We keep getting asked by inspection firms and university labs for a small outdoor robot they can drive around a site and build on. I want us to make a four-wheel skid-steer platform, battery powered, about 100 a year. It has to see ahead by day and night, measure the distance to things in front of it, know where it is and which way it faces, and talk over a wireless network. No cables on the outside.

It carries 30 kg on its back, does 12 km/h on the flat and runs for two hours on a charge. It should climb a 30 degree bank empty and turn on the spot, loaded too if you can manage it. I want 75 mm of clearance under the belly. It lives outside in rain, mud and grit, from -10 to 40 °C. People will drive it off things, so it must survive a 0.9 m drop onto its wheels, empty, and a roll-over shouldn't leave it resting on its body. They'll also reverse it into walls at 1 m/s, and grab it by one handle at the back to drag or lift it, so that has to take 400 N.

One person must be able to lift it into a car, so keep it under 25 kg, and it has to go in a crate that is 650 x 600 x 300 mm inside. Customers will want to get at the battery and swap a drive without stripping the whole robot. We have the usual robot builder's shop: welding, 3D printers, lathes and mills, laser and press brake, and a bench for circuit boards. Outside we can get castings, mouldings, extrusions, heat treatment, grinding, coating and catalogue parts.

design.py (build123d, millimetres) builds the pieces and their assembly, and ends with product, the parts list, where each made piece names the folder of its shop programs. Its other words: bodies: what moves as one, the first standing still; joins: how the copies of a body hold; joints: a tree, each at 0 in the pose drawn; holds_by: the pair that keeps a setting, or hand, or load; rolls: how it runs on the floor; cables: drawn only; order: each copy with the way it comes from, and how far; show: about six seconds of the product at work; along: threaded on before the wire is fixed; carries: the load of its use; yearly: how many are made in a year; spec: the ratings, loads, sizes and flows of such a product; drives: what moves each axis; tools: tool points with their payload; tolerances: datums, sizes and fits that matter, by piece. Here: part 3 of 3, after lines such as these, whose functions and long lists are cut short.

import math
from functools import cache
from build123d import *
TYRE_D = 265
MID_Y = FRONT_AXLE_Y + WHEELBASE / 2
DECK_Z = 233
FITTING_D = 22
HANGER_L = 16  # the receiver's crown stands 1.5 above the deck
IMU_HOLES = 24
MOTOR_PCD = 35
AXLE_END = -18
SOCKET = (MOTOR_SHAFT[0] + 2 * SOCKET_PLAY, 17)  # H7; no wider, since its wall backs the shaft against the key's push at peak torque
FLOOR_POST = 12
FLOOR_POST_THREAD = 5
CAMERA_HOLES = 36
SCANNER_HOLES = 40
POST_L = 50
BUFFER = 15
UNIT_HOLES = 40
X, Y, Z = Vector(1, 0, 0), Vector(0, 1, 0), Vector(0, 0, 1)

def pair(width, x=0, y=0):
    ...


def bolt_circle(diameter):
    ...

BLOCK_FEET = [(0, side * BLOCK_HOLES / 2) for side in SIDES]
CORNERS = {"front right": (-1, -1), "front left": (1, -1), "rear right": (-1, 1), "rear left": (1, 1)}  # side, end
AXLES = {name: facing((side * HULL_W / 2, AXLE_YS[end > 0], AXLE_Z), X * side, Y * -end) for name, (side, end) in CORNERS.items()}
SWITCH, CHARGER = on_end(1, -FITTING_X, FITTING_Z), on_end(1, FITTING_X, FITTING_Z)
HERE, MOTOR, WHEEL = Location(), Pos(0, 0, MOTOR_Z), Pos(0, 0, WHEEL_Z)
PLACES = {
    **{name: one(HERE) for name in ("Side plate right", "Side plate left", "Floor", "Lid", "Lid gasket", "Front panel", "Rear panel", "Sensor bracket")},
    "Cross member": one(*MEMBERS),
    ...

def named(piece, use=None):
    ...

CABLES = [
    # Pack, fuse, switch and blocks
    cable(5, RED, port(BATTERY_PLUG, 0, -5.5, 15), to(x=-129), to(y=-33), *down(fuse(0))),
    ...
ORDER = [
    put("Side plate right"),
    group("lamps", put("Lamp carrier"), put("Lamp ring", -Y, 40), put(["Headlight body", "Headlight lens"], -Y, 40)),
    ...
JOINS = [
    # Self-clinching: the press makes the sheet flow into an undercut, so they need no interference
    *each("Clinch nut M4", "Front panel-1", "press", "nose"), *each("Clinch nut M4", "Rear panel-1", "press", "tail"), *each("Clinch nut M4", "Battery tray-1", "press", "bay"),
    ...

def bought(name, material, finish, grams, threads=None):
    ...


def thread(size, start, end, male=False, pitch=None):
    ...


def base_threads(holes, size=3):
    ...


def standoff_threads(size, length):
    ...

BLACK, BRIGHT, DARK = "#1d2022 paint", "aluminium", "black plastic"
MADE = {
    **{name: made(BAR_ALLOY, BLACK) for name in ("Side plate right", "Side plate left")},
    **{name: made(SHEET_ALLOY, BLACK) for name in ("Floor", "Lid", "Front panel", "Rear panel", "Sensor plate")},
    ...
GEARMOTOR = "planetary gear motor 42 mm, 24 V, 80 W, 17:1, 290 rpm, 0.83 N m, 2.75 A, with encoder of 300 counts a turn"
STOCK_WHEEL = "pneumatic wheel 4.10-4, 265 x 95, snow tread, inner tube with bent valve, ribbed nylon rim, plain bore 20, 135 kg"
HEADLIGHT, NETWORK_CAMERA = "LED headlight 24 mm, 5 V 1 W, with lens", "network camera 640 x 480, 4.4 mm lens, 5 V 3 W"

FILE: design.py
POWER_SWITCH = "sealed rotary battery switch 0-1, 32 V 50 A, 100 A peak, flange 32 x 32"
SMA = dict(size=6.35, pitch=0.706)  # 1/4-36 UNS
SOCKET_NAMES = {"XT60": "XT60 board socket with plug, 60 A", "XT30": "XT30 board socket with plug, 30 A", **{f"XH{n}": f"JST XH {n}-way board socket with plug, 3 A" for n in (2, 4, 6, 8)}}
BOUGHT = {
    "Rim": bought(STOCK_WHEEL, "PA6-GF30", "#1b1e23 plastic", 180),
    "Tyre": bought(STOCK_WHEEL, "rubber", "#202020 rubber", 1150),
    "Inner tube": bought(STOCK_WHEEL, "butyl rubber", "black rubber", 190),
    "Gearbox": bought(GEARMOTOR, "steel", "steel", 290, [thread(4, (x, y, 0), (x, y, -8)) for x, y in bolt_circle(MOTOR_PCD)]),
    "Motor": bought(GEARMOTOR, "zinc steel", "zinc steel", 360),
    "Encoder": bought(GEARMOTOR, "ABS", DARK, 18),
    "Gearmotor shaft": bought(GEARMOTOR, "steel C45", "steel", 12),
    "Thermistor": bought("NTC thermistor 10k, surface sensor with two leads", "epoxy", DARK, 2),
    "Motor key": bought("parallel key DIN6885 A 3 x 3 x 16, steel C45", "steel C45", "steel", 1.1),
    "Wheel key": bought("parallel key DIN6885 A 4 x 4 x 16, steel C45", "steel C45", "steel", 1.9),
    "Bearing inner ring": {"bought": "BEARING 6204"},  # greased and sealed; balls and seals are drawn as part of the outer ring
    "Bearing outer ring": {"bought": "BEARING 6204"},
    "Bore circlip": bought("bore circlip DIN 472 47 x 1.75, groove 49.5 x 1.85", "spring steel", "blackened spring steel", 7),
    "Lip seal": bought("rotary shaft seal 20 x 47 x 7, type AS, nbr", "rubber", "black rubber", 17),
    "O-ring": {"bought": "ORING 71x2"},
    "Lamp ring": {"bought": "ORING 20x2"},
    "Bonded seal": bought("bonded seal M5, 5.7 x 9 x 1, nitrile", "stainless steel", "stainless steel", 0.2),
    "Plate washer": bought("nylon sealing washer M3, 3.2 x 9 x 1", "PA6", DARK, 0.06),
    "Lid spacer": bought("spacer ring M4 x 2, bore 4.2, outside 6", "stainless steel", "stainless steel", 0.2),
    "Flange spacer": bought("spacer ring M4 x 2, bore 4.2, outside 7", "stainless steel", "stainless steel", 0.4),
    "Window spacer": bought("aluminium round spacer M3 x 5, plain, outside 6", "aluminium", BRIGHT, 0.27),
    "Headlight lens": bought(HEADLIGHT, "acrylic", "#dcdcd8 plastic", 2),
    "Headlight body": bought(HEADLIGHT, "aluminium", BRIGHT, 14),
    "Camera": bought(NETWORK_CAMERA, "ABS", "white plastic", 92, base_threads(pair(CAMERA_HOLES))),
    "Camera lens": bought(NETWORK_CAMERA, "glass", "#55565a plastic", 2),
    "Scanner": bought("laser scanner 4 m, 240 degrees, 5 V 2.5 W", "PC", "#98938e plastic", 160, base_threads(pair(SCANNER_HOLES))),
    "Satellite receiver": bought("GPS receiver puck 61 x 19.5 mm, 5 Hz, 5 V 0.5 W", "PC", DARK, 95, base_threads([(0, 0)])),
    "Inertial unit": bought("nine-axis inertial sensor unit, 5 V 0.2 W", "ABS", "red plastic", 10, base_threads(pair(IMU_HOLES))),
    "Network module": bought("two-port serial to Ethernet module, 5 V 1 W", "ABS", "blue plastic", 45, base_threads(pair(UNIT_HOLES))),
    "Router": bought("wireless router 802.11n, two LAN ports, 5 V 5 W", "ABS", "light grey plastic", 120, base_threads(pair(UNIT_HOLES))),
    "Battery": bought("lithium-polymer battery pack 6S 22.2 V 16 Ah, 50 A, with protection, cell balancing and thermistor", "PVC", "blue plastic", 2320),
    "Battery plug": bought("XT90 plug, 90 A", "PA6", "yellow plastic", 8),  # its sprung contacts hold it in the pack's socket and aren't drawn
    "Strap": bought("hook-and-loop battery strap 20 mm", "fabric", "black fabric", 10),
    "Fuse holder": bought("fuse holder with blade fuses, MAXI 50 A and mini 5 A for charging, 32 V", "PA6", DARK, 45, base_threads(BLOCK_FEET, 4)),
    "Plus block": bought("insulated terminal block, four ways, 100 A, one behind a mini blade fuse 3 A", "PA6", "red plastic", 55, base_threads(BLOCK_FEET, 4)),
    "Minus block": bought("insulated terminal block, five ways, 100 A", "PA6", "grey plastic", 55, base_threads(BLOCK_FEET, 4)),
    "Switch body": bought(POWER_SWITCH, "PA6", "grey plastic", 55),
    "Switch knob": bought(POWER_SWITCH, "PA6", "dark grey plastic", 8),
    "Charging socket": bought("sealed charging socket, two shrouded female contacts, 5 A, flange 32 x 32", "PA6", DARK, 22, [thread(FITTING_D, (0, 0, 5), (0, 0, 13), True, 1)]),
    "Dust cap": bought("dust cap M22 x 1", "PA6", DARK, 4, [thread(FITTING_D, (0, 0, 5), (0, 0, 13), pitch=1)]),
    "Handle": bought("bridge handle, 132 mm centres, for M6", "PA6-GF30", DARK, 65),
    "Antenna jack": bought("RP-SMA bulkhead jack", "brass", "brass", 3, [thread(start=(0, 0, 0), end=(0, 0, 9), male=True, **SMA)]),
    "Antenna nut": bought("panel nut 1/4-36", "brass", "brass", 0.5, [thread(start=(0, 0, 0), end=(0, 0, 2), **SMA)]),
    "Antenna": bought("2.4 GHz rod antenna with RP-SMA elbow", "TPE", "light grey plastic", 10, [thread(start=(0, 0, 3), end=(0, 0, 9.5), **SMA)]),
    **{f"Socket {kind}": bought(name, "PA6", "yellow plastic" if kind[1] == "T" else "white plastic", {"XT60": 7, "XT30": 2}.get(kind, 1)) for kind, name in SOCKET_NAMES.items()},
    "Cable saddle": bought("nylon wire saddle 25 x 14, screw mount M3", "PA6", "white plastic", 1.5),
    "Grommet": bought("rubber grommet for a 30 mm hole, 30 x 24, 2 mm panel", "rubber", "black rubber", 4),
    "Rubber mount": bought("rubber buffer mount 15 x 15 M4, stud 10 mm and tapped hole", "rubber and steel", "black rubber", 7.6,
                           [thread(4, (0, 0, 0), (0, 0, -10), True), thread(4, (0, 0, BUFFER), (0, 0, BUFFER - 7))]),
    "Tray post": bought("brass hex spacer M4 x 50, tapped at both ends", "brass", "brass", 15, standoff_threads(4, POST_L)),
    "Hanger": bought("brass hex spacer M3 x 16, tapped at both ends", "brass", "brass", 2.7, standoff_threads(3, HANGER_L)),
    "Floor standoff": bought("blind self-clinching standoff M3 x 12, thread 5 deep, zinc-plated", "zinc steel", "zinc steel", 1.1, [thread(3, (0, 0, FLOOR_POST), (0, 0, FLOOR_POST - FLOOR_POST_THREAD))]),
    "Tray standoff": {"bought": "STANDOFF M3x8"},
    "Clinch nut M4": {"bought": "CLINCH M4"},
    "Clinch nut M3": {"bought": "CLINCH M3"},
    "Wheel bolt": {"bought": "ISO4017 M5x16", "material": "stainless steel", "finish": "stainless steel"},
    **{name: {"bought": size, "material": "stainless steel", "finish": "stainless steel"} for name, size in
       {"Motor screw": "ISO7380 M4x10", "Housing screw": "ISO4762 M5x16", "Beam screw": "ISO4762 M5x20", "Handle screw": "ISO4762 M6x20", "Window nut": "ISO10511 M3"}.items()},
    **{name: {"bought": name.replace("Screw", "ISO7380"), "material": "stainless steel", "finish": "blackened stainless steel"} for name in PLACES if name.startswith("Screw")},
}
TURNING = ("Gearmotor shaft", "Motor key", "Axle", "Bearing inner ring", "Wheel key", "Hub", "Rim", "Tyre", "Inner tube", "Wheel retainer", "Wheel bolt")
WHEEL_RPM = 290  # at the motor's 24 V; the pack gives 25.2 V when full and 22.2 V half way
RATED_TORQUE, PEAK_TORQUE = 0.83, 6.4  # the maker's ratings; turns and slopes are short-time duty, watched by current and thermistor
PACK_VOLTS = 22.2
MOTOR_PEAK_AMPS = 16
PAYLOAD_KG = 30
HANDLE_PULL = 400  # nearly twice the robot's weight
HANDLE_BLOW = 1100  # reversing into a wall at 1 m/s
LANDING_LOAD = 2600  # on each wheel, after a drop of 0.9 m on tyres of 70 N/mm

product = {
    "name": "Skid-steer mobile platform",
    "yearly": 100,
    "pieces": {**{name: {"folder": name.lower().replace(" ", "_"), **entry} for name, entry in MADE.items()}, **BOUGHT},
    "bodies": {"hull": ["Floor-1"], **{corner: [name for piece in TURNING for name in named(piece, corner)] for corner in CORNERS}, "knob": ["Switch knob-1"]},
    "joins": JOINS,
    "joints": [
        *[{"name": f"{corner} wheel", "type": "hinge", "on": "hull", "moves": corner, "at": list((axle * WHEEL).position), "axis": [1, 0, 0]} for corner, axle in AXLES.items()],
        # The switch's own detents and stops hold it at 0 and 1
        {"name": "power switch", "type": "hinge", "on": "hull", "moves": "knob", "at": list(SWITCH.position), "axis": [0, 1, 0], "range": [0, 90], "holds_by": ["Switch body-1", "Switch knob-1"]},
    ],
    "drives": [{"joint": f"{corner} wheel", "by": named("Gearbox", corner) + named("Gearmotor shaft", corner), "rated": RATED_TORQUE, "peak": PEAK_TORQUE, "speed": WHEEL_RPM * 6, "brake": False} for corner in CORNERS],
    "rolls": {"along": [0, -1, 0], "wheels": [[f"{corner} wheel", *named("Tyre", corner)] for corner in CORNERS]},
    "tools": [{"on": "Lid-1", "at": [0, MID_Y, DECK_Z], "payload_kg": PAYLOAD_KG}],
    "carries": [{"on": ["Lid-1"], "newtons": PAYLOAD_KG * 9.81}],
    "tolerances": {"Axle": {"features": [{"at": [-SOCKET[0] / 2, 0, AXLE_END + SOCKET[1] / 2], "size": "H7", "position": 0.02}]}},  # the socket keeps its play
    "cables": CABLES,
    "order": ORDER,
    "show": [
        {"move": {"power switch": 90}, "seconds": 0.6},
        {"light": True, "seconds": 0.4},
        {"move": {"roll": 900}, "seconds": 2.5},
        {"move": {"roll": 0}, "seconds": 2.5},
    ],
    "spec": {
        "grams": 22000, "size": [None, None, TYRE_D], "volts": PACK_VOLTS, "run_hours": 2,
        "watts": 110,  # the mean over a run; all four motors at their peak draw 1400 W
        "loads": [
            *[{"on": "Handle-1", "newtons": HANDLE_PULL, "way": list(way)} for way in (Y, Z)],
            {"on": "Handle-1", "newtons": HANDLE_BLOW, "way": list(-Y)},
            {"on": "Hub-1", "newtons": LANDING_LOAD, "way": list(Z)},
            {"on": "Strap eye-1", "newtons": PAYLOAD_KG * 9.81, "way": list(Z)},
            {"joint": "front right wheel", "newton_metres": PEAK_TORQUE},
        ],
    },
}
